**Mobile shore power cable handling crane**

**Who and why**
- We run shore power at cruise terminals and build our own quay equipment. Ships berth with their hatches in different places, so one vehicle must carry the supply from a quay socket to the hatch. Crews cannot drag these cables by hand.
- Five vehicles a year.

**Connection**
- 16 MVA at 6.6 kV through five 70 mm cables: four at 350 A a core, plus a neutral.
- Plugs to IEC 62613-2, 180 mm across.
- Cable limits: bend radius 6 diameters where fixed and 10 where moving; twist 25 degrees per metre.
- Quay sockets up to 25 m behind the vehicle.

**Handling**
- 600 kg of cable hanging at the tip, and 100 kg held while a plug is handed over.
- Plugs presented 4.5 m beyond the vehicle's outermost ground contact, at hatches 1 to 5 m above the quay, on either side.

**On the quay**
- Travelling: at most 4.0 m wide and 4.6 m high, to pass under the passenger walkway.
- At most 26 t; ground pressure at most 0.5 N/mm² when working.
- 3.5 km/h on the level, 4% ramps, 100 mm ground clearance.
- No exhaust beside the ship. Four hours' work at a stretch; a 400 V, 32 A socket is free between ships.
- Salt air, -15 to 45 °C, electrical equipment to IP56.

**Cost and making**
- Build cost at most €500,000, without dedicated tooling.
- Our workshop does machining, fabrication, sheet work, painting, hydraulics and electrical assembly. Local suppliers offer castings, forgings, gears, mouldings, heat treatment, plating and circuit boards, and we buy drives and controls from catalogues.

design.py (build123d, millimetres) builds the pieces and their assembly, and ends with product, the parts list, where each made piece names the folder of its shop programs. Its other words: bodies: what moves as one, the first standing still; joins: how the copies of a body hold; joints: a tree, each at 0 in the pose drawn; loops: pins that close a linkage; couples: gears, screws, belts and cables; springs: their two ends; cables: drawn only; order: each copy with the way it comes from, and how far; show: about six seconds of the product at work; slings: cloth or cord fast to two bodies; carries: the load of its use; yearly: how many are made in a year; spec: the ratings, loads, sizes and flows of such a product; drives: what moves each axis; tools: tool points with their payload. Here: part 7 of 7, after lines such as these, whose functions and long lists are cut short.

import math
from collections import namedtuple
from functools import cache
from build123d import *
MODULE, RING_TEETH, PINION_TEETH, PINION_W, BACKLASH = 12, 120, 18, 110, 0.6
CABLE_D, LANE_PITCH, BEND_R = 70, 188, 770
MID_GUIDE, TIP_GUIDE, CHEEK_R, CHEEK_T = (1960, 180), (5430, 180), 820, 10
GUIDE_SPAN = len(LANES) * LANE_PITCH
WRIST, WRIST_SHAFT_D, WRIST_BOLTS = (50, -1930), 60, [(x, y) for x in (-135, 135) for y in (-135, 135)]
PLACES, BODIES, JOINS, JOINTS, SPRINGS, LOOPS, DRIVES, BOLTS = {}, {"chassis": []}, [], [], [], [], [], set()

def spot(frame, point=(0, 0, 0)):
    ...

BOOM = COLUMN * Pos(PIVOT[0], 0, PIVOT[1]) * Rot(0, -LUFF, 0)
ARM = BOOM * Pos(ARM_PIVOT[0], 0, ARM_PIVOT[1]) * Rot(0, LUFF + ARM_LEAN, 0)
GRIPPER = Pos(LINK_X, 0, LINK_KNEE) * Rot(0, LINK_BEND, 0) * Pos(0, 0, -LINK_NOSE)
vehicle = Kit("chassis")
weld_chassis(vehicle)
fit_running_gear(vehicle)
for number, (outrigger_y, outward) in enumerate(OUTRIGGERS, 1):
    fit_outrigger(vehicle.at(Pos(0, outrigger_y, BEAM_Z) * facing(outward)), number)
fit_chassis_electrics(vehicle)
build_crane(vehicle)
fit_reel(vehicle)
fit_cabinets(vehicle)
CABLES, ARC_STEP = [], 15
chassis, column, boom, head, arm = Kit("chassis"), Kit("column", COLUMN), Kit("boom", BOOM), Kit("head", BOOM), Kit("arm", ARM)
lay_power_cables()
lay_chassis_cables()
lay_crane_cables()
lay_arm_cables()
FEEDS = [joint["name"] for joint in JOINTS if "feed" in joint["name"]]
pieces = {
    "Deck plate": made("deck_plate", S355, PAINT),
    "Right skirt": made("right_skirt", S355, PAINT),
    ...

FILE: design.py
product = {
    "name": "Mobile shore power cable handling crane",
    "yearly": 5,
    "pieces": pieces,
    "bodies": BODIES,
    "joins": JOINS,
    "joints": JOINTS,
    "springs": SPRINGS,
    "loops": LOOPS,
    "couples": [{"follows": "slew pinion", "drive": "slew", "ratio": RING_TEETH / PINION_TEETH, "between": ["Slew pinion-1", "Slewing ring gear-1"]}],
    "slings": [["Luff bellows-1", "near luff barrel", "near luff rod"], ["Luff bellows-2", "far luff barrel", "far luff rod"]],
    "drives": DRIVES,
    "tools": [{"on": "Tip cheek-1", "at": spot(BOOM, (TIP_GUIDE[0] + BEND_R, -GUIDE_SPAN / 2, TIP_GUIDE[1])), "payload_kg": 600},
              {"on": "Jaw finger-1", "at": spot(ARM * Pos(WRIST[0], 0, WRIST[1]) * GRIPPER, (0, 0, -215)), "payload_kg": 100}],
    "carries": [{"on": ["Tip cheek-1", "Tip cheek-2"], "newtons": 5900}, {"on": ["Jaw finger-1", "Jaw finger-2"], "newtons": 1000}],
    "cables": CABLES,
    "order": vehicle.steps,
    "show": [{"move": {"slew": -10, "luff": 12, "telescope": 1000, "umbilical reel": 360}, "seconds": 2.2},
             {"move": {"reel": -90, **{feed: 720 for feed in FEEDS}, "pitch": 50, "extend": 400, "roll": 90, "wrist": 35}, "seconds": 1.5},
             {"move": {"grip": 150}, "seconds": 0.7},
             {"move": {"slew": 0, "luff": 0, "telescope": 0, "umbilical reel": 0, "pitch": 0, "extend": 0, "roll": 0, "wrist": 0}, "seconds": 2.2}],
    "spec": {"grams": 22_000_000, "volts": 540, "watts": 15000, "ip": 56, "use": "vehicle, outdoor", "celsius": [-15, 45]},
}
